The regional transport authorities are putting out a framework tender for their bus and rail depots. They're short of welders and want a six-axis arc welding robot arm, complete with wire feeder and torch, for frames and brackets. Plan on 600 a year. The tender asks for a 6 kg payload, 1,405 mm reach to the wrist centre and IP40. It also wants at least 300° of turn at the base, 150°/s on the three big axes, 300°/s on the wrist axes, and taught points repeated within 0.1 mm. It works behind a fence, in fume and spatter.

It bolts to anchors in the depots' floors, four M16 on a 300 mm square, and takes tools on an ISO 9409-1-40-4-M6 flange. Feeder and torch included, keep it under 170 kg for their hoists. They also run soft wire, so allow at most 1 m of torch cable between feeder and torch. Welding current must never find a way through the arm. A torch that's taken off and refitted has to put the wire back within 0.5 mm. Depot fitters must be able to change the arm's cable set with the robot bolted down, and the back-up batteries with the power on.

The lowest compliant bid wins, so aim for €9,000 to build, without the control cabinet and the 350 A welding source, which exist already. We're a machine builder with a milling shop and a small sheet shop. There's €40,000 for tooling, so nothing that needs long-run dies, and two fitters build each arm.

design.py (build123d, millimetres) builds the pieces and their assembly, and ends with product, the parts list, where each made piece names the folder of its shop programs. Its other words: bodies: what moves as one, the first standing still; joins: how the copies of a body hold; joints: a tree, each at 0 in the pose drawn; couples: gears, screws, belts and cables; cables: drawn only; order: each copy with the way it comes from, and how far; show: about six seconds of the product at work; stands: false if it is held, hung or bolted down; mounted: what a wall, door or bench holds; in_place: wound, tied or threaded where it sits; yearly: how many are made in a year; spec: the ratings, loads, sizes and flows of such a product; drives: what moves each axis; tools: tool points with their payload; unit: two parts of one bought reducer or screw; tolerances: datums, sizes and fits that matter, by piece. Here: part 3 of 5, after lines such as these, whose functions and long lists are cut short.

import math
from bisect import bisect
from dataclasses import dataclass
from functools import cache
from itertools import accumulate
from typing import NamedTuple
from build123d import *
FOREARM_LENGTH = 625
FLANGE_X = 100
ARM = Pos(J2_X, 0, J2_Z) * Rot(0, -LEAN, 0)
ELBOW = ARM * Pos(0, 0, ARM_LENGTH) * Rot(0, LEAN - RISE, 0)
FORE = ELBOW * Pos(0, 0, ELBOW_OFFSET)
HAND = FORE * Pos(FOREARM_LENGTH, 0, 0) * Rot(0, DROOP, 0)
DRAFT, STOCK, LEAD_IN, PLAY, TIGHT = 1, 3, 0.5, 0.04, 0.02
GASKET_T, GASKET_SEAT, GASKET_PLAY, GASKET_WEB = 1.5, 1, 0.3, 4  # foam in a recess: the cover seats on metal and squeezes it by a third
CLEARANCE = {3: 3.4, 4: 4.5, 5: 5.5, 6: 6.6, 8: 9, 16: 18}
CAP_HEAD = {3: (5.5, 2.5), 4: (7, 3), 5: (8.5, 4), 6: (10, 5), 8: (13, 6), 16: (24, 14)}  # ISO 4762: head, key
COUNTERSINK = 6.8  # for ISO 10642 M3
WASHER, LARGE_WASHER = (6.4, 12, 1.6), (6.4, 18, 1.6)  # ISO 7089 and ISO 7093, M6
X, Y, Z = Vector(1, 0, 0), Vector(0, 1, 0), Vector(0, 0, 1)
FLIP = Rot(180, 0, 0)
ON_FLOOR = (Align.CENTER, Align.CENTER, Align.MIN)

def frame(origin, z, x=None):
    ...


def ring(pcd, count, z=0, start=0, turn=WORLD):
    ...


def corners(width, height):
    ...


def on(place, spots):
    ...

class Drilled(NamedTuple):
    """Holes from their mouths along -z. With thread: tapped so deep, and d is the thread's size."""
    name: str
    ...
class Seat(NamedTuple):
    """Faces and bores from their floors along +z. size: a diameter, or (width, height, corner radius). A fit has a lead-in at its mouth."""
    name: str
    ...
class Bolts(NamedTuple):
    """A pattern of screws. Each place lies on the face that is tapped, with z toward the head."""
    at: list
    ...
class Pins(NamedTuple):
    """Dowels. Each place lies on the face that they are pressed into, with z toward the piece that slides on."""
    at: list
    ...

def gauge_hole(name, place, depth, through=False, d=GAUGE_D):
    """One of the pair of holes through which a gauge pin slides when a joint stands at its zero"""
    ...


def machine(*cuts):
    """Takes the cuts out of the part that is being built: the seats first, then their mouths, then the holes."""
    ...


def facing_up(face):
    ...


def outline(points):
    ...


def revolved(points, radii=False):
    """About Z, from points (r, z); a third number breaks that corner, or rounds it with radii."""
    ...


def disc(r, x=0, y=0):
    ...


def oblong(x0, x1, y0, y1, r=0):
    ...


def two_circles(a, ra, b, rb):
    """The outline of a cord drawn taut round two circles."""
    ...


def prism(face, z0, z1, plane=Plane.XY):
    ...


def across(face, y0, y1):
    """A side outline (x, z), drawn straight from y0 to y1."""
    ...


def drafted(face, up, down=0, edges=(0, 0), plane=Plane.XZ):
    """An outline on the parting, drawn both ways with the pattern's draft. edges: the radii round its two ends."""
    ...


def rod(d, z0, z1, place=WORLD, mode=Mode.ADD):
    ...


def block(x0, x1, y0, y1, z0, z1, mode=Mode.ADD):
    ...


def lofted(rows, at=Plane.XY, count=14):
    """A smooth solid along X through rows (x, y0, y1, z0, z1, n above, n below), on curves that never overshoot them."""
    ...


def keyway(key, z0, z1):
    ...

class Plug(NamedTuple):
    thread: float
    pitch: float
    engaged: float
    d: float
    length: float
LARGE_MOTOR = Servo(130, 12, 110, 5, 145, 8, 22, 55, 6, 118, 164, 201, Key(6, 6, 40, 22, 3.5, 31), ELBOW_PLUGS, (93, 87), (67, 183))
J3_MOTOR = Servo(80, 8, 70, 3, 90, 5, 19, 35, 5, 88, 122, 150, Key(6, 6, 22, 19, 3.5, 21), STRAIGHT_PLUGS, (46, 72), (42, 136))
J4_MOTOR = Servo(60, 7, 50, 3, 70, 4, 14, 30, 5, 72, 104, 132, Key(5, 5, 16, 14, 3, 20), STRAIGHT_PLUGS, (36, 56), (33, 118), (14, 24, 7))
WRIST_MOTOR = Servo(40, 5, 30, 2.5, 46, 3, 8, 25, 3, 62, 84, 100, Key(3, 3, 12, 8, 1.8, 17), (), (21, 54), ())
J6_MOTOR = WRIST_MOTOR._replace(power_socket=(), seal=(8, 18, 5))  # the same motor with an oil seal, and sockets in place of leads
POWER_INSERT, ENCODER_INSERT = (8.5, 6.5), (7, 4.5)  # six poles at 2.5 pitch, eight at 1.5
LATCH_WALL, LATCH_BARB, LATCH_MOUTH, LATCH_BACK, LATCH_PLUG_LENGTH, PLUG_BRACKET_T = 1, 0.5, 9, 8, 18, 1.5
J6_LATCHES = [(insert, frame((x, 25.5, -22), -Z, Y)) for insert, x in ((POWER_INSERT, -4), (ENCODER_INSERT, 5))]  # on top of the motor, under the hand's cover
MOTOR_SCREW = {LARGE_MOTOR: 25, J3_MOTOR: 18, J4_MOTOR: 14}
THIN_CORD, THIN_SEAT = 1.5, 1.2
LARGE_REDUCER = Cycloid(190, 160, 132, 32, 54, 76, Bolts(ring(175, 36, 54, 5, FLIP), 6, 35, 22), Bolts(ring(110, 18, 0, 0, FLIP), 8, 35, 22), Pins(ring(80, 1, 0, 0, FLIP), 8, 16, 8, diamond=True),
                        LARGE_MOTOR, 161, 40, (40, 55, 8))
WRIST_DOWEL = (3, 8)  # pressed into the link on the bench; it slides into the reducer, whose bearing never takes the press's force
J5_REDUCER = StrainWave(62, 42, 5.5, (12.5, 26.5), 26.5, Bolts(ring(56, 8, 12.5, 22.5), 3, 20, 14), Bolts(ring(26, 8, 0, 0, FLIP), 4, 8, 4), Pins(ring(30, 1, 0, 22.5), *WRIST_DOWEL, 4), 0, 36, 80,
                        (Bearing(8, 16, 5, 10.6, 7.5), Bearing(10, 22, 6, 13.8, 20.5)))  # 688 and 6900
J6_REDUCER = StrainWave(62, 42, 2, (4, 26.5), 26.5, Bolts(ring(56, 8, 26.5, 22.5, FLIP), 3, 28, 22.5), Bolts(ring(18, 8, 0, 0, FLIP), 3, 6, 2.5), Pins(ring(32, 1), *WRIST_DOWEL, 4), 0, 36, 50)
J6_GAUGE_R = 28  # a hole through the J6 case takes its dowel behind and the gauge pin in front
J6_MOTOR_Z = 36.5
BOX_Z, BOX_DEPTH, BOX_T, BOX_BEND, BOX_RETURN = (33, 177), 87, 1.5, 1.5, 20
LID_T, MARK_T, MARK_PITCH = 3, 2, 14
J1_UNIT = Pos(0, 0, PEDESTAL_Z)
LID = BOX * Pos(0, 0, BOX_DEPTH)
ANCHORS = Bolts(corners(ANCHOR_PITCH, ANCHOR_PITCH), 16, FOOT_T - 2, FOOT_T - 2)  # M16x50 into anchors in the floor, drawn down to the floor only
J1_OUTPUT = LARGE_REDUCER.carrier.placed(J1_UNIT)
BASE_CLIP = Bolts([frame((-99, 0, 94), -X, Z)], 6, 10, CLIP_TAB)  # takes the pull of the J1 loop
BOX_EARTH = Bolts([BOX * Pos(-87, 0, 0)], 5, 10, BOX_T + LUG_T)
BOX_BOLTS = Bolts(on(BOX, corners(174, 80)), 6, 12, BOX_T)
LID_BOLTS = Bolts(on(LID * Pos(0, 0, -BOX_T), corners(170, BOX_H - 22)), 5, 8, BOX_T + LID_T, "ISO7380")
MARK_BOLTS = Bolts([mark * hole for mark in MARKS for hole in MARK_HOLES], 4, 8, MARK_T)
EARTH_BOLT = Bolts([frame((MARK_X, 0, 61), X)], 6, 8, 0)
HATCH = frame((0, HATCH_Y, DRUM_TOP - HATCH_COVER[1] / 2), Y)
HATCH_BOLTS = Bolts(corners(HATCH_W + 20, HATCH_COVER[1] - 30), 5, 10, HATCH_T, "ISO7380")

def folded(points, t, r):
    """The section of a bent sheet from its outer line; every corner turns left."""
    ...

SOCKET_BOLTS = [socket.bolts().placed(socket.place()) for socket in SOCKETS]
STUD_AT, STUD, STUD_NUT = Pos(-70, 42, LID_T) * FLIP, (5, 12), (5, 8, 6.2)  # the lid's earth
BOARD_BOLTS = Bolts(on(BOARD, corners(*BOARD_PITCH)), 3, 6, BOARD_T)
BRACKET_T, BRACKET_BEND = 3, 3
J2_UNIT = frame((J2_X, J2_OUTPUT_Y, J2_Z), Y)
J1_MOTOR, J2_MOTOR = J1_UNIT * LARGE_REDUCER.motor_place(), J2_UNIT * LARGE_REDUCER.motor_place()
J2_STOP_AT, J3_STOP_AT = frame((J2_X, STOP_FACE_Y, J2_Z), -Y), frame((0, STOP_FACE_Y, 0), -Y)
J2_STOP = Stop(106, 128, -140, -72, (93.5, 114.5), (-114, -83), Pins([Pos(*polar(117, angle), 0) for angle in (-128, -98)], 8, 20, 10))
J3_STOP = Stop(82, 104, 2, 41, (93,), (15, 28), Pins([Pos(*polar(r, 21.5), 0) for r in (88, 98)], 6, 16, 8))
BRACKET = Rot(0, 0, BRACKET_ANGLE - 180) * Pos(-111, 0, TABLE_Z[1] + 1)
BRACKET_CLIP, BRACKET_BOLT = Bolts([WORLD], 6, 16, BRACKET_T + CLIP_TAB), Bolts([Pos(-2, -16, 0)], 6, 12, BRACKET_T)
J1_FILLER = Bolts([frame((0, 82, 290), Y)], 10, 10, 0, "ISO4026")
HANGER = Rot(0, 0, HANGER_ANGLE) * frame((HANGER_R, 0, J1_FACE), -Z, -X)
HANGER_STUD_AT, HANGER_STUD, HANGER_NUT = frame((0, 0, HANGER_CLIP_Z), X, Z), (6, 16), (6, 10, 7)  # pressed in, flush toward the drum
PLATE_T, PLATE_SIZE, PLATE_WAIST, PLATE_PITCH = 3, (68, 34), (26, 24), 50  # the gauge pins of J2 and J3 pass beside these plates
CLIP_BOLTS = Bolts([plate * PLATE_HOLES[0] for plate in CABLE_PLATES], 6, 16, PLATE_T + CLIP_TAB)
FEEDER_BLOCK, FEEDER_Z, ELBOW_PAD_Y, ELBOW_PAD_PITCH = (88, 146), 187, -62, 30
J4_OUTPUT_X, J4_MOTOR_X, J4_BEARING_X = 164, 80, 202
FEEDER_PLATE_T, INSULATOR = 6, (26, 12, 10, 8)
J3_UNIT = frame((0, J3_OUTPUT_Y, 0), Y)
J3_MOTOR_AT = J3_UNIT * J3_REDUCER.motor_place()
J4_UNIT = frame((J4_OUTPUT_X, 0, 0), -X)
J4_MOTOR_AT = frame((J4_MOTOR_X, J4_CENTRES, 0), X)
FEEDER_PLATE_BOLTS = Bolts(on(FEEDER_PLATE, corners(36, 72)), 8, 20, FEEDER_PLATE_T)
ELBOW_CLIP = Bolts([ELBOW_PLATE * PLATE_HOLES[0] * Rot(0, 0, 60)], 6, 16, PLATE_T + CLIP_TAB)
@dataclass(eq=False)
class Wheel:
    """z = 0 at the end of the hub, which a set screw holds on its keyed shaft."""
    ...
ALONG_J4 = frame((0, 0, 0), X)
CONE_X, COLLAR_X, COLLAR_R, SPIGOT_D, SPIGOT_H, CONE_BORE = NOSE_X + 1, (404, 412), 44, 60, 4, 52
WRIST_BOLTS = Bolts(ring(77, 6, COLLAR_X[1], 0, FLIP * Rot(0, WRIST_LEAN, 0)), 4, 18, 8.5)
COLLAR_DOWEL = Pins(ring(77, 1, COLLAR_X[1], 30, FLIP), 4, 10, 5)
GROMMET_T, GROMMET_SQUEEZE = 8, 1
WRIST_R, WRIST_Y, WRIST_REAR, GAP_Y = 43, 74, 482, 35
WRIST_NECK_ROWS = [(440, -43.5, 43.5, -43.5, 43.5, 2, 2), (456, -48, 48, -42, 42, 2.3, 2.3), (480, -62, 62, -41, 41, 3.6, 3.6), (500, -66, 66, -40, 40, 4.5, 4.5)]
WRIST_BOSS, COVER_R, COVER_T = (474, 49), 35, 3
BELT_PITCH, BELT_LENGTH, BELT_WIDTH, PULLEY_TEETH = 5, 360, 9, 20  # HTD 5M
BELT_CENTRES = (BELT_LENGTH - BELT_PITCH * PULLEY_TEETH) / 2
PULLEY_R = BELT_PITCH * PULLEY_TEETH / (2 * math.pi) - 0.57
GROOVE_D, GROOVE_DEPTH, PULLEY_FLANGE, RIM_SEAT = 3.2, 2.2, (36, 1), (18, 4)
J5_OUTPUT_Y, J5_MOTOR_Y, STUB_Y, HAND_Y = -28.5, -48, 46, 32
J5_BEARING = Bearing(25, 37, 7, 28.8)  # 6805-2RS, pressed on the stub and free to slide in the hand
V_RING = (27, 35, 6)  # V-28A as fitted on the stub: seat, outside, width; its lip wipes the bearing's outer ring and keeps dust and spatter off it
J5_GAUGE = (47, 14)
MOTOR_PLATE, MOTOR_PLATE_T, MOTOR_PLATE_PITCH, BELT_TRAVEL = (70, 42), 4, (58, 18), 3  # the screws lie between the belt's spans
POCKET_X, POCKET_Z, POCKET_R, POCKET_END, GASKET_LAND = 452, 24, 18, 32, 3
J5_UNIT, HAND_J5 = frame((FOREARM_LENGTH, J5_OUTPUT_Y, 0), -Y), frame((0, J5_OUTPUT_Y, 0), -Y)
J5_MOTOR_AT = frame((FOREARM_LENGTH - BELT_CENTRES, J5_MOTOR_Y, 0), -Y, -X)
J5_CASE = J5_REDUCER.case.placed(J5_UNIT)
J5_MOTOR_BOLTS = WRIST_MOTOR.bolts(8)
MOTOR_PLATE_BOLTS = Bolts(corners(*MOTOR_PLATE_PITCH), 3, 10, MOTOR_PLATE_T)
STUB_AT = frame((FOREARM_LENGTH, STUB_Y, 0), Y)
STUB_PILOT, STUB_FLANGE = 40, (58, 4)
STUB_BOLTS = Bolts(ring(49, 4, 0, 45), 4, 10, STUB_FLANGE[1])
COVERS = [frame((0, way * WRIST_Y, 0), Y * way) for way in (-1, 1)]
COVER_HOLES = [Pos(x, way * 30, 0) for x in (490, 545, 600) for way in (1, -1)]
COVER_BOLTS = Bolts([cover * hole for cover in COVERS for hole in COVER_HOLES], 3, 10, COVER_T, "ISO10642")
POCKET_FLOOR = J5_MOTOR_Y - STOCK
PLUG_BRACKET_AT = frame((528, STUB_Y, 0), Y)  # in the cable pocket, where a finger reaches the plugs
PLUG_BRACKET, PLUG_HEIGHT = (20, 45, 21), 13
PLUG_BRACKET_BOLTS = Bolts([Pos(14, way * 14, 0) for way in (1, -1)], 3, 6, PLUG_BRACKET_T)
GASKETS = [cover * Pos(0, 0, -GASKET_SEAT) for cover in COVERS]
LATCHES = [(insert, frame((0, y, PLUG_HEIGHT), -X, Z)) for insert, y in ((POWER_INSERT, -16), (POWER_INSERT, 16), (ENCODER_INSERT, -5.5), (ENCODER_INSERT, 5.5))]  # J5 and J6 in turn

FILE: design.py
WRIST_CUTS = [
    Seat("collar face", [frame((COLLAR_X[1], 0, 0), -X)], 2 * COLLAR_R + 6, 2 * STOCK + 2, SPIGOT_D - 8),
    Seat("collar bore", [frame((COLLAR_X[1] + SPIGOT_H + 1, 0, 0), -X)], SPIGOT_D, SPIGOT_H + 1, SPIGOT_D - 8, True),
    WRIST_BOLTS.placed(ALONG_J4).tapped("forearm screws")._replace(over=1),
    COLLAR_DOWEL.placed(ALONG_J4).pressed("forearm dowel"),
    Seat("plug bracket face", [PLUG_BRACKET_AT * Pos(16, 0, 0)], (42, 2 * POCKET_Z - 1, 6), STOCK + 1),
    PLUG_BRACKET_BOLTS.placed(PLUG_BRACKET_AT).tapped("plug bracket screws"),
    gauge_hole("J5", frame((FOREARM_LENGTH + J5_GAUGE[0], STUB_Y, J5_GAUGE[1]), Y), STUB_Y - GAP_Y, True),
    Seat("cover faces", [cover * Pos((WRIST_REAR + FOREARM_LENGTH) / 2, 0, 0) for cover in COVERS], (FOREARM_LENGTH - WRIST_REAR + 2 * WRIST_R + 6, 2 * WRIST_R + 6, 26), STOCK + 2),
    COVER_BOLTS.tapped("cover screws"),
    Seat("gasket seat", [gasket * Pos((POCKET_X - GASKET_LAND + FOREARM_LENGTH) / 2, 0, 0) for gasket in GASKETS],
         (FOREARM_LENGTH - POCKET_X + GASKET_LAND, 2 * (POCKET_Z + GASKET_LAND), POCKET_R + GASKET_LAND), GASKET_SEAT),
    Seat("gasket seat round J5", [gasket * Pos(FOREARM_LENGTH, 0, 0) for gasket in GASKETS], 2 * (POCKET_END + GASKET_LAND), GASKET_SEAT, 2 * POCKET_END - 4),
    Seat("J5 motor face", [J5_MOTOR_AT], (MOTOR_PLATE[0] + BELT_TRAVEL + 1, MOTOR_PLATE[1] + 3, 6), 2 * STOCK),
    MOTOR_PLATE_BOLTS.placed(J5_MOTOR_AT).tapped("motor plate screws"),
    Seat("J5 reducer face", [J5_UNIT * Pos(0, 0, J5_REDUCER.flange[0] + 9)], J5_REDUCER.od + 1.5, 4, 44),
    Seat("J5 reducer bore", [J5_UNIT * Pos(0, 0, J5_REDUCER.flange[0])], J5_REDUCER.od, 9, 44, True),
    Seat("J5 nose passage", [J5_UNIT * Pos(0, 0, J5_REDUCER.proud - 0.5)], 51, 8, 44),
    J5_CASE.tapped("J5 case screws", 7.5),
    Seat("stub face", [STUB_AT], STUB_FLANGE[0] + 3, 2 * STOCK, 32),
    Seat("stub bore", [STUB_AT * Pos(0, 0, GAP_Y - 1 - STUB_Y)], STUB_PILOT, STUB_Y - GAP_Y + 1, 32, True),
    STUB_BOLTS.placed(STUB_AT).tapped("stub screws", STUB_Y - GAP_Y + 1)]


def wrist_side(r):
    return two_circles((WRIST_REAR, 0), r, (FOREARM_LENGTH, 0), r)


def pocket_outline(more=0):
    """Of the pocket under each cover"""
    with BuildSketch() as sketch:
        add(oblong(POCKET_X - more, FOREARM_LENGTH + POCKET_R / 2, -POCKET_Z - more, POCKET_Z + more, POCKET_R + more))
        add(disc(POCKET_END + more, FOREARM_LENGTH))
    return facing_up(sketch.face())


@cache
def wrist_body():
    lean = 50 * math.tan(math.radians(DRAFT))
    gap = outline([(700, -50), (700, 50), (521, 50), (558, 0, 14), (521, -50)])
    gap_sides = outline([(-GAP_Y - lean, -50), (GAP_Y + lean, -50), (GAP_Y, 0), (GAP_Y + lean, 50), (-GAP_Y - lean, 50), (-GAP_Y, 0)])
    with BuildPart() as part:
        add(across(wrist_side(WRIST_R), -WRIST_Y - STOCK - 1, WRIST_Y + STOCK + 1))
        fillet(part.edges().filter_by(Axis.Y, reverse=True), 8)
        add(drafted(oblong(400, 700, -WRIST_Y - STOCK - 0.5, WRIST_Y + STOCK + 0.5), 50, 50, plane=Plane.XY), mode=Mode.INTERSECT)
        add(lofted(WRIST_NECK_ROWS, count=9))
        add(drafted(disc(11, WRIST_BOSS[0]), 0, WRIST_BOSS[1], (0, 2), Plane.XY))
        add(ALONG_J4 * revolved([(0, COLLAR_X[1] - 7), (COLLAR_R, COLLAR_X[1] - 2), (COLLAR_R, 445, 1), (COLLAR_R - 4, 448), (0, 448)], True))
        add(drafted(oblong(FOREARM_LENGTH + 30, FOREARM_LENGTH + J5_GAUGE[0] + 6, GAP_Y - 2, STUB_Y, 3), J5_GAUGE[1] + 6, 2, plane=Plane.XY))
        add(across(gap, -50, 50) & prism(gap_sides, 500, 710, Plane.YZ), mode=Mode.SUBTRACT)
    return part.part


@cache
def wrist_room():
    """The motor's room, the belt's and the cable's pockets and the way to the forearm"""
    motor_x = FOREARM_LENGTH - BELT_CENTRES
    with BuildPart() as part:
        add(across(outline([(452, -34, 14), (521, -34, 14), (546, 0, 8), (521, 34, 14), (452, 34, 14)]), -36, 40))
        fillet(part.faces().filter_by(Axis.Y).edges(), 4)
        add(ALONG_J4 * revolved([(0, COLLAR_X[1] - 10), (SPIGOT_D / 2 - STOCK, COLLAR_X[1] - 10), (SPIGOT_D / 2 - STOCK, 426), (36, 432, 4), (36, 446, 4), (28, 462), (0, 462)], True))
        add(across(oblong(motor_x - 23, motor_x + 23, -22, 22, 4), -60, 0))
        add(across(oblong(POCKET_X + 1, motor_x + 23, -22.5, 22.5, 11), 0, 60))
        for way, floor, bore in ((-1, -POCKET_FLOOR, 45), (1, STUB_Y + STOCK, 34)):
            span = sorted((way * floor, way * (WRIST_Y + 10)))
            add(across(pocket_outline(), *span))
            rod(bore, GAP_Y - 4, floor + 1, frame((FOREARM_LENGTH, 0, 0), Y * way))
    return part.part


def make_wrist_housing():
    with BuildPart() as part:
        add(wrist_body())
        add(wrist_room(), mode=Mode.SUBTRACT)
        machine(*WRIST_CUTS)
    return part.part


def make_wrist_cover():
    with BuildPart() as part:
        add(prism(wrist_side(COVER_R), 0, COVER_T))
        with Locations(*COVER_HOLES):
            with Locations((0, 0, COVER_T)):
                CounterSinkHole(CLEARANCE[3] / 2, COUNTERSINK / 2, COVER_T, 90)
    return part.part


def make_wrist_gasket():
    with BuildPart() as part:
        add(prism(pocket_outline(GASKET_LAND - GASKET_PLAY), 0, GASKET_T))
        add(prism(pocket_outline(GASKET_LAND - GASKET_PLAY - GASKET_WEB), 0, GASKET_T), mode=Mode.SUBTRACT)
    return part.part


MOTOR_PLATE_CUTS = [Seat("motor pilot", [Pos(0, 0, MOTOR_PLATE_T) * FLIP], WRIST_MOTOR.pilot, MOTOR_PLATE_T, WRIST_MOTOR.pilot - 1, True), J5_MOTOR_BOLTS.tapped("motor screws", MOTOR_PLATE_T)]


def make_j5_motor_plate():
    with BuildPart() as part:
        with BuildSketch():
            RectangleRounded(*MOTOR_PLATE, 6)
            with Locations(*MOTOR_PLATE_BOLTS.at):
                SlotCenterToCenter(BELT_TRAVEL, CLEARANCE[3], mode=Mode.SUBTRACT)
        extrude(amount=MOTOR_PLATE_T)
        machine(*MOTOR_PLATE_CUTS)
    return part.part


def latch_window(insert):
    return [size + 2 * LATCH_WALL + 0.1 for size in insert]


def make_plug_bracket():
    length, width, height = PLUG_BRACKET
    with BuildPart() as part:
        add(across(folded([(0, height), (0, 0), (length, 0)], PLUG_BRACKET_T, PLUG_BRACKET_T), -width / 2, width / 2))
        for insert, place in LATCHES:
            with Locations(place):
                Box(*latch_window(insert), 2 * PLUG_BRACKET_T, mode=Mode.SUBTRACT)
        machine(PLUG_BRACKET_BOLTS.clearance("screws"))
    return part.part


# Only the motor's pulley gets the outer rim, so the belt slides on and off the reducer's pulley from its end.
PULLEY = Wheel(PULLEY_TEETH, 22, 5.5, 16.5, WRIST_MOTOR.key, (3, 6))
TEETH_Z = (PULLEY.hub_length + PULLEY_FLANGE[1], PULLEY.length)
PULLEY_OUTSIDE = [(PULLEY.hub / 2, 0, LEAD_IN), (PULLEY.hub / 2, PULLEY.hub_length), (PULLEY_FLANGE[0] / 2, PULLEY.hub_length), (PULLEY_FLANGE[0] / 2, TEETH_Z[0]), *((PULLEY_R, z) for z in TEETH_Z)]
PULLEY_RECESS = [(RIM_SEAT[0] / 2, PULLEY.length, 0.3), (RIM_SEAT[0] / 2, PULLEY.length - RIM_SEAT[1]), (PULLEY.key.shaft / 2, PULLEY.length - RIM_SEAT[1], LEAD_IN)]
RIM_PRESS = 0.06
RIM_OUTSIDE, RIM_BORE = [((RIM_SEAT[0] + RIM_PRESS) / 2, 0.2 - RIM_SEAT[1], 0.3), ((RIM_SEAT[0] + RIM_PRESS) / 2, 0), (PULLEY_FLANGE[0] / 2, 0), (PULLEY_FLANGE[0] / 2, PULLEY_FLANGE[1])], 12
PULLEYS = [J5_UNIT * Pos(0, 0, J5_REDUCER.length + 0.5), J5_MOTOR_AT * Pos(0, 0, WRIST_MOTOR.reach - PULLEY.length - PULLEY_FLANGE[1])]


def make_pulley():
    with BuildPart() as part:
        add(revolved(PULLEY_OUTSIDE + PULLEY_RECESS + PULLEY.bore()[1:]))
        with BuildSketch(Plane.XY.offset(TEETH_Z[0])):
            with PolarLocations(PULLEY_R - GROOVE_DEPTH + GROOVE_D / 2 + 1, PULLEY_TEETH):
                SlotCenterToCenter(2, GROOVE_D)
        extrude(amount=TEETH_Z[1] - TEETH_Z[0], mode=Mode.SUBTRACT)
        keyway(PULLEY.key, 0, PULLEY.length)
        machine(*PULLEY.cuts())
    return part.part


def make_pulley_rim():
    with BuildPart() as part:
        add(revolved([(0, RIM_OUTSIDE[0][1]), *RIM_OUTSIDE, (0, PULLEY_FLANGE[1])]))
        Hole(RIM_BORE / 2)
    return part.part


def make_belt():
    """Its teeth are drawn on the free spans only"""
    with BuildPart() as part:
        with BuildSketch():
            add(two_circles((0, 0), PULLEY_R + 1.7, (-BELT_CENTRES, 0), PULLEY_R + 1.7))
            add(two_circles((0, 0), PULLEY_R, (-BELT_CENTRES, 0), PULLEY_R), mode=Mode.SUBTRACT)
            with Locations((-BELT_CENTRES / 2, 0)):
                with GridLocations(BELT_PITCH, 2 * PULLEY_R - 1.2, 21, 2):
                    Circle(1.5)
        extrude(amount=BELT_WIDTH)
    return part.part


# z = 0 under its flange
STUB_SEAT = HAND_Y - STUB_Y
STUB_END = STUB_SEAT - J5_BEARING.width
STUB_OUTSIDE = [(J5_BEARING.bore / 2 + 0.005, STUB_END, LEAD_IN), (J5_BEARING.bore / 2 + 0.005, STUB_SEAT), (V_RING[0] / 2, STUB_SEAT), (V_RING[0] / 2, STUB_SEAT + V_RING[2]),
                (STUB_PILOT / 2 - PLAY / 2, STUB_SEAT + V_RING[2], LEAD_IN), (STUB_PILOT / 2 - PLAY / 2, 0), (STUB_FLANGE[0] / 2, 0), (STUB_FLANGE[0] / 2, STUB_FLANGE[1], LEAD_IN)]
STUB_BORE = 20
STUB_INSIDE = [(STUB_BORE / 2, STUB_FLANGE[1], 2), (STUB_BORE / 2, STUB_END, LEAD_IN)]
STUB_CUTS = [STUB_BOLTS.clearance("screws"), Drilled("push-off threads", ring(49, 2, STUB_FLANGE[1]), STUB_BOLTS.m, STUB_FLANGE[1], STUB_FLANGE[1], True)]

def make_j5_stub():
    with BuildPart() as part:
        add(revolved(STUB_OUTSIDE + STUB_INSIDE))
        machine(*STUB_CUTS)
    return part.part


# J6's two flat cables, 1.3 x 10 and rated for flexing, cross J5 as a clock spring: 300 mm lie between an arbor that turns with the hand and a cup that stands still.
# J5 winds them from 2.4 to 3.1 turns, of the 1.9 to 3.4 that there is room for, at 1 % of strain and, where they move, never under 8 thicknesses' radius. A grommet grips each end
RIBBON_T, RIBBON_W, COIL_TURNS, COIL_Y, PRINT_PLAY = 1.3, 10, 2.5, 64, 0.3
ARBOR_D, ARBOR_BORE, ARBOR_Y, ARBOR_FLANGE_T, ARBOR_SLOT = STUB_BORE - 2 * PRINT_PLAY, 16, (23, WRIST_Y - PRINT_PLAY), 1.7, 4
HAND_BORE, ARBOR_EAR = 34, (16.4, 4)  # two ears lie in notches behind the bearing, which shuts them in
ARBOR_AT, ARBOR_EARS = frame((0, ARBOR_Y[0], 0), Y), ring(2 * ARBOR_EAR[0], 2)
CUP_Y, CUP_R, CUP_WALL, CUP_FLOOR, CUP_NOZZLE = STUB_Y + STUB_FLANGE[1], 30, 1.5, 5.5, 42
CUP_AT = STUB_AT * Pos(0, 0, STUB_FLANGE[1])
NOZZLE_AT = frame((-CUP_R, 0, COIL_Y - CUP_Y), -X, -Z)
RIBBON_SLIT = 2
ARBOR_GROMMET, CUP_GROMMET = frame((0, CUP_Y - GROMMET_T, 0), Y), CUP_AT * NOZZLE_AT * Pos(0, 0, CUP_NOZZLE - CUP_R - GROMMET_T)


def make_coil_arbor():
    length = ARBOR_Y[1] - ARBOR_Y[0]
    with BuildPart() as part:
        add(revolved([(ARBOR_BORE / 2, 0, 1.2), (HAND_BORE / 2 - PRINT_PLAY, 0), (HAND_BORE / 2 - PRINT_PLAY, ARBOR_FLANGE_T), (ARBOR_D / 2, ARBOR_FLANGE_T),
                      (ARBOR_D / 2, length, 0.5), (ARBOR_BORE / 2, length, 0.5)], True))
        for ear in ARBOR_EARS:
            rod(ARBOR_EAR[1] - 2 * PRINT_PLAY, 0, ARBOR_FLANGE_T, ear)
        add(across(oblong(-ARBOR_SLOT / 2, ARBOR_SLOT / 2, COIL_Y - ARBOR_Y[0] - RIBBON_W / 2 - 1, length + 2, 1), -ARBOR_D, 0), mode=Mode.SUBTRACT)
    return part.part


def make_coil_cup():
    """Pockets in its floor go over the stub's screw heads, and the cover shuts it in."""
    height, hole = ARBOR_Y[1] - CUP_Y, STUB_BORE / 2 + 1
    with BuildPart() as part:
        rod(2 * CUP_R, 0, height)
        rod(ARBOR_D - PRINT_PLAY, -5, CUP_NOZZLE - CUP_R, NOZZLE_AT)
        rod(2 * (CUP_R - CUP_WALL), CUP_FLOOR, height, mode=Mode.SUBTRACT)
        rod(2 * hole, 0, CUP_FLOOR, mode=Mode.SUBTRACT)
        rod(ARBOR_BORE, -6, CUP_NOZZLE - CUP_R, NOZZLE_AT, Mode.SUBTRACT)
        for screw in STUB_BOLTS.at:
            rod(CAP_HEAD[STUB_BOLTS.m][0] + 2 * PRINT_PLAY, 0, STUB_BOLTS.m + PRINT_PLAY, screw, Mode.SUBTRACT)
    return part.part


def make_ribbon_grommet():
    with BuildPart() as part:
        with BuildSketch():
            Circle((ARBOR_BORE + GROMMET_SQUEEZE) / 2)
            with Locations((RIBBON_W / 2 + 0.5, 0)):
                Rectangle(ARBOR_BORE, RIBBON_SLIT, align=(Align.MAX, Align.CENTER), mode=Mode.SUBTRACT)
        extrude(amount=GROMMET_T)
    return part.part


# ================================================================ hand and flange
HAND_X, HAND_Z = (-54, 54), (-38, 43)
J6_OUTPUT_X, NOSE_BOSS, NOSE_END, NOSE_FLANGE_T = 90.5, 67, 86.5, 20
HAND_COVER, HAND_COVER_T, HAND_WINDOW = (102, 50), 2.5, (56, 30)
SOCKET_CHANNEL = (24, 33)  # the J6 motor's sockets pass it as the motor slides in
HAND_GASKET = (HAND_WINDOW[0] + 8, HAND_WINDOW[1] + 8, 12)

J6_UNIT = frame((J6_OUTPUT_X, 0, 0), -X)
J6_MOTOR_AT = frame((J6_OUTPUT_X - J6_MOTOR_Z, 0, 0), X)  # also the frame of the nose
NOSE_T = J6_MOTOR_Z - J6_REDUCER.length
NOSE_BOLTS = Bolts(corners(51, 60), 4, 28, NOSE_FLANGE_T)
NOSE_DOWELS = Pins([Pos(way * 27, -way * 19, 0) for way in (1, -1)], 3, 10, 6)
J6_CASE_DOWEL = Pins([Pos(J6_GAUGE_R, 0, NOSE_T)], *WRIST_DOWEL, 4)
J6_MOTOR_BOLTS = WRIST_MOTOR.bolts(10)
J6_CASE = J6_REDUCER.case.placed(J6_UNIT)
J6_END_SCREW = Bolts([J6_MOTOR_AT * Pos(0, 0, WRIST_MOTOR.reach)], 3, 8, 2)
J5_OUTPUT = J5_REDUCER.carrier.placed(HAND_J5)
HAND_TOP = Pos(0, 0, HAND_Z[1])
HAND_COVER_BOLTS = Bolts(corners(66, 38), 3, 8, HAND_COVER_T, "ISO7380")
HAND_CUTS = [
    Seat("J5 output pilot", [HAND_J5], J5_REDUCER.output, HAND_Y + J5_OUTPUT_Y, fit=True),
    J5_REDUCER.dowel.placed(HAND_J5).pressed("J5 dowel")._replace(depth=J5_OUTPUT.grip, through=True),
    Seat("bearing seat", [frame((0, HAND_Y - J5_BEARING.width - 0.5, 0), Y)], J5_BEARING.outside + TIGHT, J5_BEARING.width + 0.5, 28, True),  # G7
    gauge_hole("J5", frame((J5_GAUGE[0], HAND_Y, J5_GAUGE[1]), Y), 6),
    Seat("J5 screw face", [HAND_J5 * Pos(0, 0, -J5_OUTPUT.grip) * FLIP], HAND_BORE, 2 * HAND_Y),
    Seat("arbor notches", on(ARBOR_AT, ARBOR_EARS), ARBOR_EAR[1], 2),
    J5_OUTPUT.clearance("J5 output screws"),
    Drilled("centre hole", [HAND_J5 * Pos(0, 0, -J5_OUTPUT.grip) * FLIP], 8, J5_OUTPUT.grip + HAND_Y + J5_OUTPUT_Y + 1, through=True, reamed=True),  # brings pilot and bearing seat in line
    Seat("front face", [J6_MOTOR_AT], (2 * HAND_Y + 10, 2 * HAND_Z[1] + 16, 11), STOCK + 1),
    NOSE_BOLTS.placed(J6_MOTOR_AT).tapped("nose screws"),
    NOSE_DOWELS.placed(J6_MOTOR_AT).pressed("dowels"),
    Seat("cover face", [HAND_TOP], (2 * HAND_X[1] + 14, 2 * HAND_Y + 10, 11), STOCK + 1),
    Seat("gasket seat", [HAND_TOP * Pos(0, 0, -GASKET_SEAT)], HAND_GASKET, GASKET_SEAT),
    HAND_COVER_BOLTS.placed(HAND_TOP).tapped("cover screws", 8)]


@cache
def hand_body():
    return drafted(outline([(HAND_X[0], HAND_Z[0], 14), (HAND_X[1] + STOCK, HAND_Z[0], 7), (HAND_X[1] + STOCK, HAND_Z[1] + STOCK, 7), (HAND_X[0], HAND_Z[1] + STOCK, 7)]), HAND_Y, HAND_Y, (6, 6))


@cache
def hand_room():
    """The J6 motor's room"""
    with BuildPart() as part:
        add(across(oblong(HAND_X[0] + 6, 39, HAND_Z[0] + 7, HAND_Z[1] - 7, 7), -22, 23))
        fillet(part.faces().filter_by(Axis.Y).edges(), 3)
        add(prism(oblong(-21.5, 22, -22, 22, 5), 30, HAND_X[1] + 10, Plane.YZ))
        add(prism(oblong(-SOCKET_CHANNEL[0] / 2, SOCKET_CHANNEL[0] / 2, 12, SOCKET_CHANNEL[1], 3), 30, HAND_X[1] + 10, Plane.YZ))
        add([across(oblong(*sorted((way * 13, way * 24)), -6, 6, 3), ARBOR_Y[0] - 1.5, HAND_Y) for way in (1, -1)], mode=Mode.SUBTRACT)
        add(prism(oblong(-HAND_WINDOW[0] / 2, HAND_WINDOW[0] / 2, -HAND_WINDOW[1] / 2, HAND_WINDOW[1] / 2, 8), 20, HAND_Z[1] + 10))
        rod(30, 15, HAND_Y + 5, frame((0, 0, 0), Y))
    return part.part


def make_hand():
    with BuildPart() as part:
        add(hand_body())
        add(hand_room(), mode=Mode.SUBTRACT)
        machine(*HAND_CUTS)
    return part.part


def make_hand_cover():
    with BuildPart() as part:
        with BuildSketch():
            RectangleRounded(*HAND_COVER, 6)
        extrude(amount=HAND_COVER_T)
        machine(HAND_COVER_BOLTS.clearance("screws"))
    return part.part


def make_hand_gasket():
    with BuildPart() as part:
        with BuildSketch():
            for inset, mode in ((GASKET_PLAY, Mode.ADD), (GASKET_PLAY + GASKET_WEB, Mode.SUBTRACT)):
                RectangleRounded(HAND_GASKET[0] - 2 * inset, HAND_GASKET[1] - 2 * inset, HAND_GASKET[2] - inset, mode=mode)
        extrude(amount=GASKET_T)
    return part.part


# The motor's oil seal and an O-ring on each face of the nose keep the grease in the J6 reducer
J6_MOTOR_RING, J6_MOTOR_SEAT, J6_CASE_RING, NOSE_BORE = 27, J6_MOTOR.spigot + THIN_SEAT, 35, 22
NOSE_FLANGE, NOSE_H = (NOSE_BOSS + 1, -2 * HAND_Z[0], 6), NOSE_END - HAND_X[1]
NOSE_CUTS = [
    Seat("reducer bore", [Pos(0, 0, NOSE_T)], J6_REDUCER.od, NOSE_H - NOSE_T, fit=True),
    Seat("case O-ring seat", [Pos(0, 0, NOSE_T - THIN_SEAT)], J6_CASE_RING + 2 * THIN_CORD, THIN_SEAT),
    Seat("room for the hub", [Pos(0, 0, NOSE_T - 3)], J6_REDUCER.wave - 6, 3 - THIN_SEAT),
    Seat("shaft passage", [Pos(0, 0, J6_MOTOR_SEAT - 1)], NOSE_BORE, NOSE_T - 2 - J6_MOTOR_SEAT),
    Seat("motor pilot", [Pos(0, 0, J6_MOTOR_SEAT) * FLIP], J6_MOTOR.pilot, J6_MOTOR_SEAT, fit=True),
    J6_CASE.seen_from(J6_MOTOR_AT).tapped("case screws"),
    NOSE_BOLTS.clearance("nose screws"),
    J6_MOTOR_BOLTS.tapped("motor screws"),
    J6_CASE_DOWEL.pressed("case dowel"),
    NOSE_DOWELS.sliding("dowels")]


def make_hand_nose():
    with BuildPart() as part:
        with BuildSketch():
            RectangleRounded(*NOSE_FLANGE)
        extrude(amount=NOSE_FLANGE_T)
        rod(NOSE_BOSS, NOSE_FLANGE_T, NOSE_H)
        machine(*NOSE_CUTS)
    return part.part


# ISO 9409-1-40-4-M6: the pilot is 6 high, and the recess is clear for 4 above the screw heads; z = 0 on the reducer's output face
FLANGE_AT = J6_UNIT * FLIP
FLANGE_D, FLANGE_RECESS, FLANGE_PCD, FLANGE_T = 50, 25, 40, FLANGE_X - J6_OUTPUT_X
FLANGE_RIM, FLANGE_LIP = (62, FLANGE_T - 6), (49, 1.5)
FLANGE_OUTSIDE = [(FLANGE_LIP[0] / 2, -FLANGE_LIP[1], 0.3), (FLANGE_LIP[0] / 2, 0), (FLANGE_RIM[0] / 2, 0), (FLANGE_RIM[0] / 2, FLANGE_RIM[1], 1), (FLANGE_D / 2 - PLAY / 2, FLANGE_RIM[1]),
                  (FLANGE_D / 2 - PLAY / 2, FLANGE_T, LEAD_IN)]
FLANGE_FRONT = [(FLANGE_RECESS / 2, FLANGE_T, LEAD_IN), (FLANGE_RECESS / 2, J6_REDUCER.carrier.grip), (4, J6_REDUCER.carrier.grip)]
FLANGE_BACK = [(4, 0), (J6_REDUCER.output / 2, 0), (J6_REDUCER.output / 2, -FLANGE_LIP[1], 0.3)]
SPACER_T, TORCH_LEG = 17, 12
BUSH_D, BUSH_BORE, BUSH_FLANGE = 8, 6.2, (12, 2)
TOOL_BOLTS = Bolts(ring(FLANGE_PCD, 4, FLANGE_T, 45), 6, 40, SPACER_T + TORCH_LEG + BUSH_FLANGE[1] + WASHER[2])
TOOL_DOWEL = Pins([Pos(0, -FLANGE_PCD / 2, FLANGE_T)], 6, 12, 6)
FLANGE_CUTS = [J6_REDUCER.carrier.placed(FLIP).clearance("output screws"), TOOL_BOLTS.tapped("tool screws", FLANGE_T + FLANGE_LIP[1]), TOOL_DOWEL.pressed("tool dowel"),
               gauge_hole("J6", Pos(J6_GAUGE_R, 0, FLANGE_RIM[1]), FLANGE_RIM[1], True, WRIST_DOWEL[0]), J6_REDUCER.dowel.placed(FLIP).pressed("output dowel")]


def make_tool_flange():
    with BuildPart() as part:
        add(revolved(FLANGE_OUTSIDE + FLANGE_FRONT + FLANGE_BACK))
        machine(*FLANGE_CUTS)
    return part.part


# No metal crosses from the flange to the torch's bracket: the screws stand in bushes, and each dowel ends in the spacer.
# Spacer and bushes are of laminate, which doesn't creep under the screws' 5 N m: 13 MPa on the spacer, 70 on a bush.
SPACER_AT = FLANGE_AT * Pos(0, 0, FLANGE_T)
BRACKET_DOWELS = Pins([Pos(0, y, SPACER_T) * FLIP for y in (18, -10)], 5, 12, 6)
BUSHES = on(SPACER_AT, ring(FLANGE_PCD, 4, SPACER_T + TORCH_LEG, 45))
BUSH_OUTSIDE = [(BUSH_D / 2 - PLAY, 0.2 - TORCH_LEG, 0.3), (BUSH_D / 2 - PLAY, 0), (BUSH_FLANGE[0] / 2, 0), (BUSH_FLANGE[0] / 2, BUSH_FLANGE[1])]
SPACER_SPIGOT = 3.5
SPACER_OUTSIDE = [(FLANGE_RECESS / 2 - PLAY, -SPACER_SPIGOT, LEAD_IN), (FLANGE_RECESS / 2 - PLAY, 0), (FLANGE_D / 2, 0), (FLANGE_D / 2, SPACER_T, LEAD_IN)]
SPACER_CUTS = [Drilled("screws", ring(FLANGE_PCD, 4, SPACER_T, 45), CLEARANCE[6], SPACER_T, through=True), TOOL_DOWEL.placed(Pos(0, 0, -FLANGE_T)).sliding("flange dowel"),
               BRACKET_DOWELS.sliding("bracket dowels")]


def make_torch_spacer():
    with BuildPart() as part:
        add(revolved(SPACER_OUTSIDE + [(0, SPACER_T), (0, -SPACER_SPIGOT)]))
        machine(*SPACER_CUTS)
    return part.part


def make_tool_bush():
    with BuildPart() as part:
        add(revolved([(0, BUSH_OUTSIDE[0][1]), *BUSH_OUTSIDE, (0, BUSH_FLANGE[1])]))
        Hole(BUSH_BORE / 2)
    return part.part


TORCH_AT = Pos(130, 0, 90) * Rot(0, 4, 0)
BRACKET_WIDTH, TORCH_SEAT, TORCH_SEAT_T = 40, 112, 14
TORCH_BOLTS = Bolts([Pos(x, 0, 0) * FLIP for x in (61, 94)], 6, 25, TORCH_SEAT_T + WASHER[2])
TORCH_DOWELS = Pins([Pos(54, 12, 0), Pos(100, -12, 0)], 4, 10, 5)  # a refitted torch brings its wire back within 0.2
TORCH_SLOT = 1.5  # the torch is ordered with a hole for the first dowel, and for the second a slot that points at it and is so much longer than wide
TORCH_BRACKET_CUTS = [Drilled("bushes", BUSHES, BUSH_D, TORCH_LEG, through=True), BRACKET_DOWELS.placed(SPACER_AT).pressed("spacer dowels"),
                      TORCH_BOLTS._replace(grip=TORCH_SEAT_T).placed(TORCH_AT).clearance("torch screws"), TORCH_DOWELS.placed(TORCH_AT).pressed("torch dowels")._replace(depth=TORCH_SEAT_T, through=True)]


def torch_bracket_outline():
    x, seat = FLANGE_X + SPACER_T, lambda along, up, r: (*tuple((TORCH_AT * Pos(along, 0, up)).position)[::2], r)
    return outline([(x, -27, 2), (x + TORCH_LEG, -27, 2), (x + TORCH_LEG, 58, 8), seat(18, -TORCH_SEAT_T, 8), seat(TORCH_SEAT, -TORCH_SEAT_T, 2), seat(TORCH_SEAT, 0, 2), seat(0, 0, 6), (x, 78, 6)])


def make_torch_bracket():
    with BuildPart() as part:
        add(across(torch_bracket_outline(), -BRACKET_WIDTH / 2, BRACKET_WIDTH / 2))
        machine(*TORCH_BRACKET_CUTS)
    return part.part


# ================================================================ torch (bought), x along its body
TORCH_Z, NECK_ANGLE, NECK_R, NECK_X0, NECK_CORNER, NECK_D = 36, 42, 110, 198, 252, 16
ALONG_TORCH = frame((0, 0, TORCH_Z), X)
TORCH_TIP = Pos(NECK_CORNER, 0, TORCH_Z) * Rot(0, 90 + NECK_ANGLE, 0)
NECK_END, NOZZLE_X, NOZZLE_END, STICK_OUT = 86, 114, 184, 16


def make_collision_sensor():
    with BuildPart() as part:
        block(48, 105, -20, 20, 0, 22)
        chamfer(part.edges().filter_by(Axis.Z), 3)
        block(105, 134, -13, 13, 8, 24)
        with Locations(*[frame((x, way * 13, 16), Y * way) for x in (112, 127) for way in (1, -1)]):
            Cylinder(4, 4, align=ON_FLOOR)
        add(make_torch_body(), mode=Mode.SUBTRACT)
        hole = TORCH_DOWELS._replace(at=TORCH_DOWELS.at[:1]).sliding("dowel")
        machine(TORCH_BOLTS.tapped("screws"), hole)
        start, end = (spot.position for spot in TORCH_DOWELS.at)
        with BuildSketch(Plane(end, x_dir=end - start, z_dir=Z)):
            SlotCenterToCenter(TORCH_SLOT, hole.d)
        extrude(amount=hole.depth, mode=Mode.SUBTRACT)
    return part.part


@cache
def make_torch_body():
    with BuildPart() as part:
        add(ALONG_TORCH * revolved([(0, 34), (17, 34), (20, 50, 30), (20, 105, 60), (13, 132, 20), (13, 143), (0, 143)], True))
        with Locations(*[ALONG_TORCH * Rot(0, 0, turn) * Pos(19, 0, 78) for turn in (0, 35, 145, 180)]):
            Box(5, 3, 56)
    return part.part


def make_switch_box():
    with BuildPart() as part:
        block(51, 99, -11, 11, TORCH_Z + 14, TORCH_Z + 35)
        fillet(part.edges(), 2.5)
        add(make_torch_body(), mode=Mode.SUBTRACT)
    return part.part


def torch_clamp(x0, x1, screw_x):
    add(prism(oblong(-15, 15, TORCH_Z - 18, TORCH_Z + 17, 8), x0, x1, Plane.YZ))
    rod(15, 0, 4, frame((screw_x, -15, TORCH_Z + 3), -Y))
    rod(7, 1, 4, frame((screw_x, -15, TORCH_Z + 3), -Y), Mode.SUBTRACT)


def make_cable_socket():
    with BuildPart() as part:
        torch_clamp(6, 34, 22)
        add(ALONG_TORCH * revolved([(0, -22), (14, -22, 1), (14, -12), (12, -12), (12, -4), (14, -4), (14, 6), (0, 6)]))
        rod(7, 12, 22, frame((-17, 0, TORCH_Z), -Z))
    return part.part


def make_neck_holder():
    with BuildPart() as part:
        torch_clamp(143, 192, 153)
        for x in (160, 176):
            block(x, x + 2, -15, 15, TORCH_Z - 18, TORCH_Z - 8, Mode.SUBTRACT)
    return part.part


def make_torch_neck():
    with BuildPart() as part:
        with BuildLine(Plane.XZ):
            FilletPolyline((NECK_X0, TORCH_Z), (NECK_CORNER, TORCH_Z), tuple((TORCH_TIP * Pos(0, 0, NECK_END)).position)[::2], radius=NECK_R)
        with BuildSketch(Plane.YZ.offset(NECK_X0)):
            with Locations((0, TORCH_Z)):
                Circle(NECK_D / 2)
        sweep()
        rod(22, 192, NECK_X0, ALONG_TORCH)
        rod(20, NECK_END, NECK_END + 8, TORCH_TIP)
    return part.part


def make_contact_tip():
    """The gas diffuser with its contact tip and the end of the wire."""
    with BuildPart() as part:
        add(revolved([(0, NECK_END + 8), (9.5, NECK_END + 8), (9.5, NOZZLE_X), (7, NOZZLE_X), (7, 140), (4, 142), (4, NOZZLE_END - 6), (2, NOZZLE_END), (0.6, NOZZLE_END), (0.6, NOZZLE_END + STICK_OUT), (0, NOZZLE_END + STICK_OUT)]))
    return part.part


def make_gas_nozzle():
    with BuildPart() as part:
        add(revolved([(7, NOZZLE_X), (9, NOZZLE_X), (9, 138), (9.8, 138), (9.8, 148), (9, 148), (9, NOZZLE_END - 4), (7.5, NOZZLE_END), (6.5, NOZZLE_END), (7, NOZZLE_END - 8)]))
    return part.part


# ================================================================ wire feeder (bought), on a plate and insulators of the maker's
FEEDER_X, FEEDER_Y, FEEDER_BASE, FEEDER_WALL_Y, FEEDER_TOP, WIRE_Y, WIRE_Z = (-9, 240), (-78, 96), 18, -22, 210, -50, 90
FEEDER_AT = Pos(0, 0, FEEDER_Z + FEEDER_PLATE_T + INSULATOR[1])
FEEDER_FEET = [Pos(x, y, 0) for x in (16, 204) for y in (-66, 84)]
# Each insulator's spigot runs through the plate into a thick cap, which a large steel washer presses on the plate: 14 MPa at the screws' 3 N m.
CAP_D, CAP_T, CAP_RECESS = 22, 5, INSULATOR[3] - FEEDER_PLATE_T + 0.5
FEEDER_BOLTS = Bolts([foot * FLIP for foot in FEEDER_FEET], 6, 35, INSULATOR[1] + FEEDER_PLATE_T + CAP_T + LARGE_WASHER[2])
ROLLS, LEVERS = (42, 114), (10, 156)
COUPLINGS = [frame((FEEDER_X[1], 0, z), X) for z in (42, 9)]
INLETS = [frame((FEEDER_X[0], y, z), -X) for y, z in ((WIRE_Y, WIRE_Z), (-42, WIRE_Z + 23))]  # wire, in line with the torch socket, and gas
FEEDER_LEAD, LEAD_HOLE = frame((FEEDER_X[0], -38, 64), -X), frame((5, FEEDER_WALL_Y, 44), -Y)
FITTING, FEEDER_PLUG, EURO_NUT = Plug(10, 1, 5, 17, 29), Plug(20, 1, 5, 32, 50), Plug(33, 2, 12, 48, 146)
EURO = frame((202, WIRE_Y, WIRE_Z), X)
# The welding lead's lug goes on a stud of the strap, under washers and a nut. The socket is held apart from it: by its spigot in the drive plate, and a screw in a brass insert.
STRAP_X, STRAP_Y, STRAP_Z, EURO_SPIGOT, EURO_INSERT = (174, 200), (-70, -64), 26, (14, 18), (14, 16)
EURO_BOLTS = Bolts([frame((sum(STRAP_X) / 2, STRAP_Y[1], 34), -Y)], 8, 20, STRAP_Y[1] - STRAP_Y[0])
WELD_STUD_AT, WELD_STUD, WELD_WASHER, WELD_SPRING, WELD_NUT = frame((sum(STRAP_X) / 2, STRAP_Y[0], 56), -Y), (10, 22), (10.5, 20, 2), (10.5, 23, 2.5), (10, 16, 8.4)
EURO_SEAT = frame((170, WIRE_Y, WIRE_Z), -X)
INSULATOR_OUTSIDE = [(INSULATOR[2] / 2 - 0.15, -INSULATOR[3], LEAD_IN), (INSULATOR[2] / 2 - 0.15, 0), (INSULATOR[0] / 2, 0), (INSULATOR[0] / 2, INSULATOR[1], 1)]
INSULATOR_INSIDE = [(CLEARANCE[6] / 2, INSULATOR[1]), (CLEARANCE[6] / 2, -INSULATOR[3])]
CAP_OUTSIDE = [(CAP_D / 2, 0), (CAP_D / 2, CAP_T)]
CAP_INSIDE = [(CLEARANCE[6] / 2, CAP_T), (CLEARANCE[6] / 2, CAP_RECESS), (INSULATOR[2] / 2, CAP_RECESS), (INSULATOR[2] / 2, 0)]
HARNESS_INLET = frame((38, FEEDER_Y[1], 56), Y)
DRIVE_Z = FEEDER_BASE + 4  # the live parts hang on the laminate wall and block, clear of the steel case


def make_feeder_plate():
    with BuildPart() as part:
        add(prism(oblong(2, 218, FEEDER_Y[0] - 2, FEEDER_Y[1] + 2, 12), 0, FEEDER_PLATE_T))
        machine(FEEDER_PLATE_BOLTS.placed(Pos(0, 0, -FEEDER_Z)).clearance("elbow screws"), Seat("insulators", FEEDER_FEET, INSULATOR[2], FEEDER_PLATE_T))
    return part.part


def make_insulator():
    with BuildPart() as part:
        add(revolved(INSULATOR_OUTSIDE + INSULATOR_INSIDE))
    return part.part


def make_insulating_washer():
    with BuildPart() as part:
        add(revolved(CAP_OUTSIDE + CAP_INSIDE))
    return part.part


def toward_viewer(x, y, z):
    return frame((x, y, z), -Y)


def fitting_boss(place, fitting):
    rod(fitting.thread + 6, -fitting.engaged, 0, place)
    rod(fitting.thread, -fitting.engaged, 0, place, Mode.SUBTRACT)


def make_feeder_base():
    with BuildPart() as part:
        block(*FEEDER_X, *FEEDER_Y, 0, FEEDER_BASE)
        block(FEEDER_X[0] + 2, FEEDER_X[1] - 2, FEEDER_Y[0] + 22, FEEDER_Y[1] - 22, 0, FEEDER_BASE - 2, Mode.SUBTRACT)
        for x in (46, 123):
            rod(7, 0, 2, toward_viewer(x, FEEDER_Y[0], 8))
        fitting_boss(COUPLINGS[1], FITTING)
        machine(FEEDER_BOLTS.tapped("feet"))
    return part.part


def make_terminal_block():
    """It holds the welding current's strap and screw off the case."""
    with BuildPart() as part:
        block(172, 204, STRAP_Y[1], FEEDER_WALL_Y, FEEDER_BASE, 66)
        rod(EURO_INSERT[0], -EURO_INSERT[1] - 2, 0, EURO_BOLTS.at[0], Mode.SUBTRACT)
    return part.part


def make_feeder_wall():
    with BuildPart() as part:
        block(*FEEDER_X, FEEDER_WALL_Y, FEEDER_WALL_Y + 3, FEEDER_BASE, 152)
        block(FEEDER_X[0], FEEDER_X[0] + 3, -60, FEEDER_WALL_Y, FEEDER_BASE, 130)
        rod(8, 0, 3, toward_viewer(230, FEEDER_WALL_Y, 141))
        rod(10, -3, 0, LEAD_HOLE, Mode.SUBTRACT)
        for place in INLETS:
            fitting_boss(place, FITTING)
        fitting_boss(FEEDER_LEAD, FEEDER_PLUG)
    return part.part


def make_feeder_hood():
    with BuildPart() as part:
        block(*FEEDER_X, FEEDER_WALL_Y + 3, FEEDER_Y[1], FEEDER_BASE, FEEDER_TOP)
        fillet(part.edges().filter_by(Axis.Y).group_by(Axis.Z)[-1], 2.5)
        block(FEEDER_X[0] + 1.2, FEEDER_X[1] - 1.2, FEEDER_WALL_Y + 4.2, FEEDER_Y[1] - 1.2, FEEDER_BASE, FEEDER_TOP - 1.2, Mode.SUBTRACT)
        rod(10, -5, 0, LEAD_HOLE, Mode.SUBTRACT)
        fitting_boss(COUPLINGS[0], FITTING)
        fitting_boss(HARNESS_INLET, FEEDER_PLUG)
    return part.part


def make_feed_motor():
    """With its worm gear, encoder and the gas valve beside it"""
    with BuildPart() as part:
        block(42, 114, FEEDER_WALL_Y + 4.2, 44, FEEDER_BASE, 100)
        rod(62, 114, 206, frame((0, 15, 62), X))
        rod(40, 206, 224, frame((0, 15, 62), X))
        block(4, 42, 0, 30, 40, 76)
    return part.part


def make_drive_plate():
    with BuildPart() as part:
        add(across(outline([(12, DRIVE_Z, 8), (144, DRIVE_Z, 8), (146, 56), (170, 72, 6), (170, 104, 4), (-4, 104, 4), (-4, 68, 6), (10, 56)]), -70, FEEDER_WALL_Y))
        add(across(outline([(16, DRIVE_Z + 4, 5), (140, DRIVE_Z + 4, 5), (140, 110), (16, 110)]), -70, -36), mode=Mode.SUBTRACT)
        rod(EURO_SPIGOT[0] + 0.1, 0, EURO_SPIGOT[1] + 1, EURO_SEAT, Mode.SUBTRACT)
        for x in LEVERS:  # the forks of the pressure levers
            block(x - 10, x + 10, -70, -50, 104, 119)
            block(x - 4, x + 4, -70, -60, 108, 119, Mode.SUBTRACT)
            rod(15, 104, 119, Pos(x, -60, 0), Mode.SUBTRACT)
    return part.part


def make_roll_carrier():
    """The gear case and the two pressure arms with their knobs."""
    with BuildPart() as part:
        add(across(oblong(17, 139, DRIVE_Z + 5, 52, 4), -66, -36))
        add(across(oblong(18, 138, 52, 132, 6), -42, -36))
        add(across(oblong(LEVERS[0], LEVERS[1], 120, 132, 4), -62, -42))
        for x in LEVERS:
            add(Pos(x, -60, 104) * revolved([(0, 0), (7.5, 0), (7.5, 24), (11, 33, 6), (11.5, 70, 6), (0, 70)], True))
            with Locations(*on(Pos(x, -60, 0), ring(25, 8, 156))):
                Cylinder(2, 40, mode=Mode.SUBTRACT)
    return part.part


def make_feed_rolls():
    with BuildPart() as part:
        for x in ROLLS:
            for z in (WIRE_Z - 17, WIRE_Z + 13):
                rod(31, 0, 22, toward_viewer(x, -42, z))
            rod(18, 22, 38, toward_viewer(x, -42, WIRE_Z - 17))
            rod(16, 22, 36, toward_viewer(x, -42, WIRE_Z + 18))
        block(ROLLS[0], ROLLS[1], -56, -44, WIRE_Z - 4, WIRE_Z + 4)
        rod(13, 0, 38, toward_viewer(sum(ROLLS) / 2, -42, WIRE_Z + 2))
        for x in (-7, 7):
            rod(15, 0, 8, toward_viewer(sum(ROLLS) / 2 + x, -62, 126))
        block(sum(ROLLS) / 2 - 3, sum(ROLLS) / 2 + 3, -69, -63, WIRE_Z, 124)
    return part.part


def make_feeder_lid():
    with BuildPart() as part:
        add(across(outline([(24, 40, 6), (132, 40, 6), (166, 72, 6), (166, 100, 3), (140, 100), (132, 110), (26, 110), (18, 100), (0, 100, 3), (0, 68, 6)]), -73, -70))
        add(make_feed_rolls(), mode=Mode.SUBTRACT)
    return part.part


def make_torch_socket():
    """The Euro connector's brass body, and the strap under it that takes the welding current."""
    with BuildPart() as part:
        block(170, 202, -64, FEEDER_WALL_Y, WIRE_Z - 16, WIRE_Z + 16)
        block(*STRAP_X, STRAP_Y[0], -58, 66, WIRE_Z - 12)
        block(*STRAP_X, *STRAP_Y, STRAP_Z, 66)
        rod(WELD_STUD[0], 0, WELD_STUD[1], WELD_STUD_AT)
        rod(EURO_SPIGOT[0], 0, EURO_SPIGOT[1], EURO_SEAT)
        rod(EURO_NUT.thread, 0, EURO_NUT.engaged, EURO)
        machine(EURO_BOLTS.clearance("screws"))
    return part.part


def make_torch_plug():
    with BuildPart() as part:
        add(revolved([(0, 0), (EURO_NUT.d / 2, 0, 4), (EURO_NUT.d / 2, 32, 2), (17, 32), (17, 44), (20, 44, 1), (20, 52, 1), (16, 52), (15, 86), (18, 86, 1), (18, 93, 1), (15, 93), (14, 126), (20, 126, 2),
                      (20, EURO_NUT.length, 4), (0, EURO_NUT.length)]))
        rod(EURO_NUT.thread, 0, EURO_NUT.engaged + 2, mode=Mode.SUBTRACT)
        with Locations(*ring(EURO_NUT.d + 2, 14, 18)):
            Cylinder(2.5, 30, mode=Mode.SUBTRACT)
        with Locations(*ring(31, 4, 89, 45)):
            Box(4, 4, 76)
    return part.part


def fitting_stub(fitting):
    rod(fitting.thread, -fitting.engaged, 0)
    rod(6, -fitting.engaged, fitting.length, mode=Mode.SUBTRACT)


def make_coupling():
    with BuildPart() as part:
        add(revolved([(0, 0), (7, 0), (7, 6), (FITTING.d / 2, 6, 1), (FITTING.d / 2, 24, 1), (6.5, 24), (6.5, FITTING.length), (0, FITTING.length)]))
        fitting_stub(FITTING)
    return part.part


def make_gas_fitting():
    with BuildPart() as part:
        with BuildSketch():
            RegularPolygon(10, 6)
        extrude(amount=15)
        fitting_stub(FITTING)
    return part.part


def make_feeder_plug():
    with BuildPart() as part:
        add(revolved([(0, 0), (FEEDER_PLUG.d / 2, 0), (FEEDER_PLUG.d / 2, 20, 1), (14.5, 20), (10, 42), (11, 42), (11, FEEDER_PLUG.length, 1), (0, FEEDER_PLUG.length)]))
        fitting_stub(FEEDER_PLUG)
    return part.part


# ================================================================ where the pieces stand
J1_SPOT, J2_SPOT, J3_SPOT, J4_SPOT = J1_UNIT, J2_UNIT, ELBOW * J3_UNIT, FORE * J4_UNIT
M1, M2, M3, M4, M5, M6 = J1_MOTOR, J2_MOTOR, ELBOW * J3_MOTOR_AT, FORE * J4_MOTOR_AT, FORE * J5_MOTOR_AT, HAND * J6_MOTOR_AT
TORCH, FEEDER = HAND * TORCH_AT, ELBOW * FEEDER_AT
STOPS = {J2_STOP: J2_STOP_AT, J3_STOP: ELBOW * J3_STOP_AT}
LARGE_PLUGS = [M1 * LARGE_MOTOR.sockets()[0], M2 * LARGE_MOTOR.sockets()[0] * Rot(0, 0, -90)]
LARGE_ENCODER_PLUGS = [M1 * LARGE_MOTOR.sockets()[1] * Rot(0, 0, -22.5), M2 * LARGE_MOTOR.sockets()[1] * Rot(0, 0, -90)]
MIDDLE_PLUGS, SMALL_PLUGS = ([M3 * J3_MOTOR.sockets()[k], M4 * J4_MOTOR.sockets()[k]] for k in (0, 1))
WRIST_SOCKETS, WRIST_ENCODER_SOCKETS = ([FORE * PLUG_BRACKET_AT * place for insert, place in LATCHES if insert is kind] for kind in (POWER_INSERT, ENCODER_INSERT))
J6_PLUGS = [M6 * place for _, place in J6_LATCHES]
CLIPS = [BRACKET * Pos(0, 0, BRACKET_T), *(ARM * spot * Pos(0, 0, PLATE_T) for spot in CLIP_BOLTS.at), ELBOW * ELBOW_CLIP.at[0] * Pos(0, 0, PLATE_T)]
EARTH_LUGS = [BOX_EARTH.at[0] * Pos(0, 0, BOX_T), LID * STUD_AT * Pos(0, 0, LID_T) * Rot(0, 0, -90)]
BUFFERS = [place * stud for stop, place in STOPS.items() for stud in stop.studs().at]

LOOP_CLIPS = [BASE_CLIP.at[0], HANGER * HANGER_STUD_AT * Pos(0, 0, BRACKET_T)]
WELD_SPOT = FEEDER * WELD_STUD_AT
J5_SPOT, FEEDER_PLUGS = FORE * J5_UNIT, on(FEEDER, [FEEDER_LEAD, HARNESS_INLET])
J4_BEARING_AT, J5_BEARING_AT = FORE * ALONG_J4 * Pos(0, 0, J4_BEARING_X), FORE * STUB_AT * Pos(0, 0, STUB_END)
# The ties ride on the torch cable, which gives way; each is fixed to a link here
CABLE_TIES = [FORE * frame((440, -40, 147), Vector(4, 0.6, -3), Vector(3, 0, 4)), FORE * frame((756, -3, 52), Vector(1, 0, -3), Vector(3, 0, 1))]
SLEEVE_TIE = ELBOW * frame((126, 70, -27), Vector(-38, 42, 10), Vector(10, 0, 38))

# Cap screws are of class 12.9. All screws go in with medium thread locker, grease plugs and end screws with thread sealant.
# Cap screws M3, M4, M5, M6 and M8 whose heads bear on aluminium are tightened to 1.4, 3, 5.5, 9 and 19 N m.
SCREWS = {  # name: body, pattern as it stands in the robot
    "Anchor screw": ("base", ANCHORS),
    "Zero mark screw": ("base", MARK_BOLTS),
    "Earth screw": ("base", EARTH_BOLT),
    "Box screw": ("base", BOX_BOLTS),
    "Lid screw": ("base", LID_BOLTS),
    "Power socket screw": ("base", SOCKET_BOLTS[0].placed(LID)),
    "Socket screw": ("base", SOCKET_BOLTS[1].placed(LID)),
    "Board screw": ("base", BOARD_BOLTS.placed(LID)),
    "J1 output screw": ("base", J1_OUTPUT),
    "Base clip screw": ("base", BASE_CLIP),
    "Box earth screw": ("base", BOX_EARTH),
    "Hatch screw": ("base", HATCH_BOLTS.placed(HATCH)),
    "J1 case screw": ("turntable", LARGE_REDUCER.case.placed(J1_SPOT)),
    "J1 motor screw": ("turntable", LARGE_MOTOR.bolts(MOTOR_SCREW[LARGE_MOTOR]).placed(M1)),
    "J1 end screw": ("J1 rotor", LARGE_REDUCER.end_screw().placed(J1_SPOT)),
    "J1 grease plug": ("turntable", J1_FILLER),
    "Bracket screw": ("turntable", BRACKET_BOLT.placed(BRACKET)),
    "Bracket clip screw": ("turntable", BRACKET_CLIP.placed(BRACKET)),
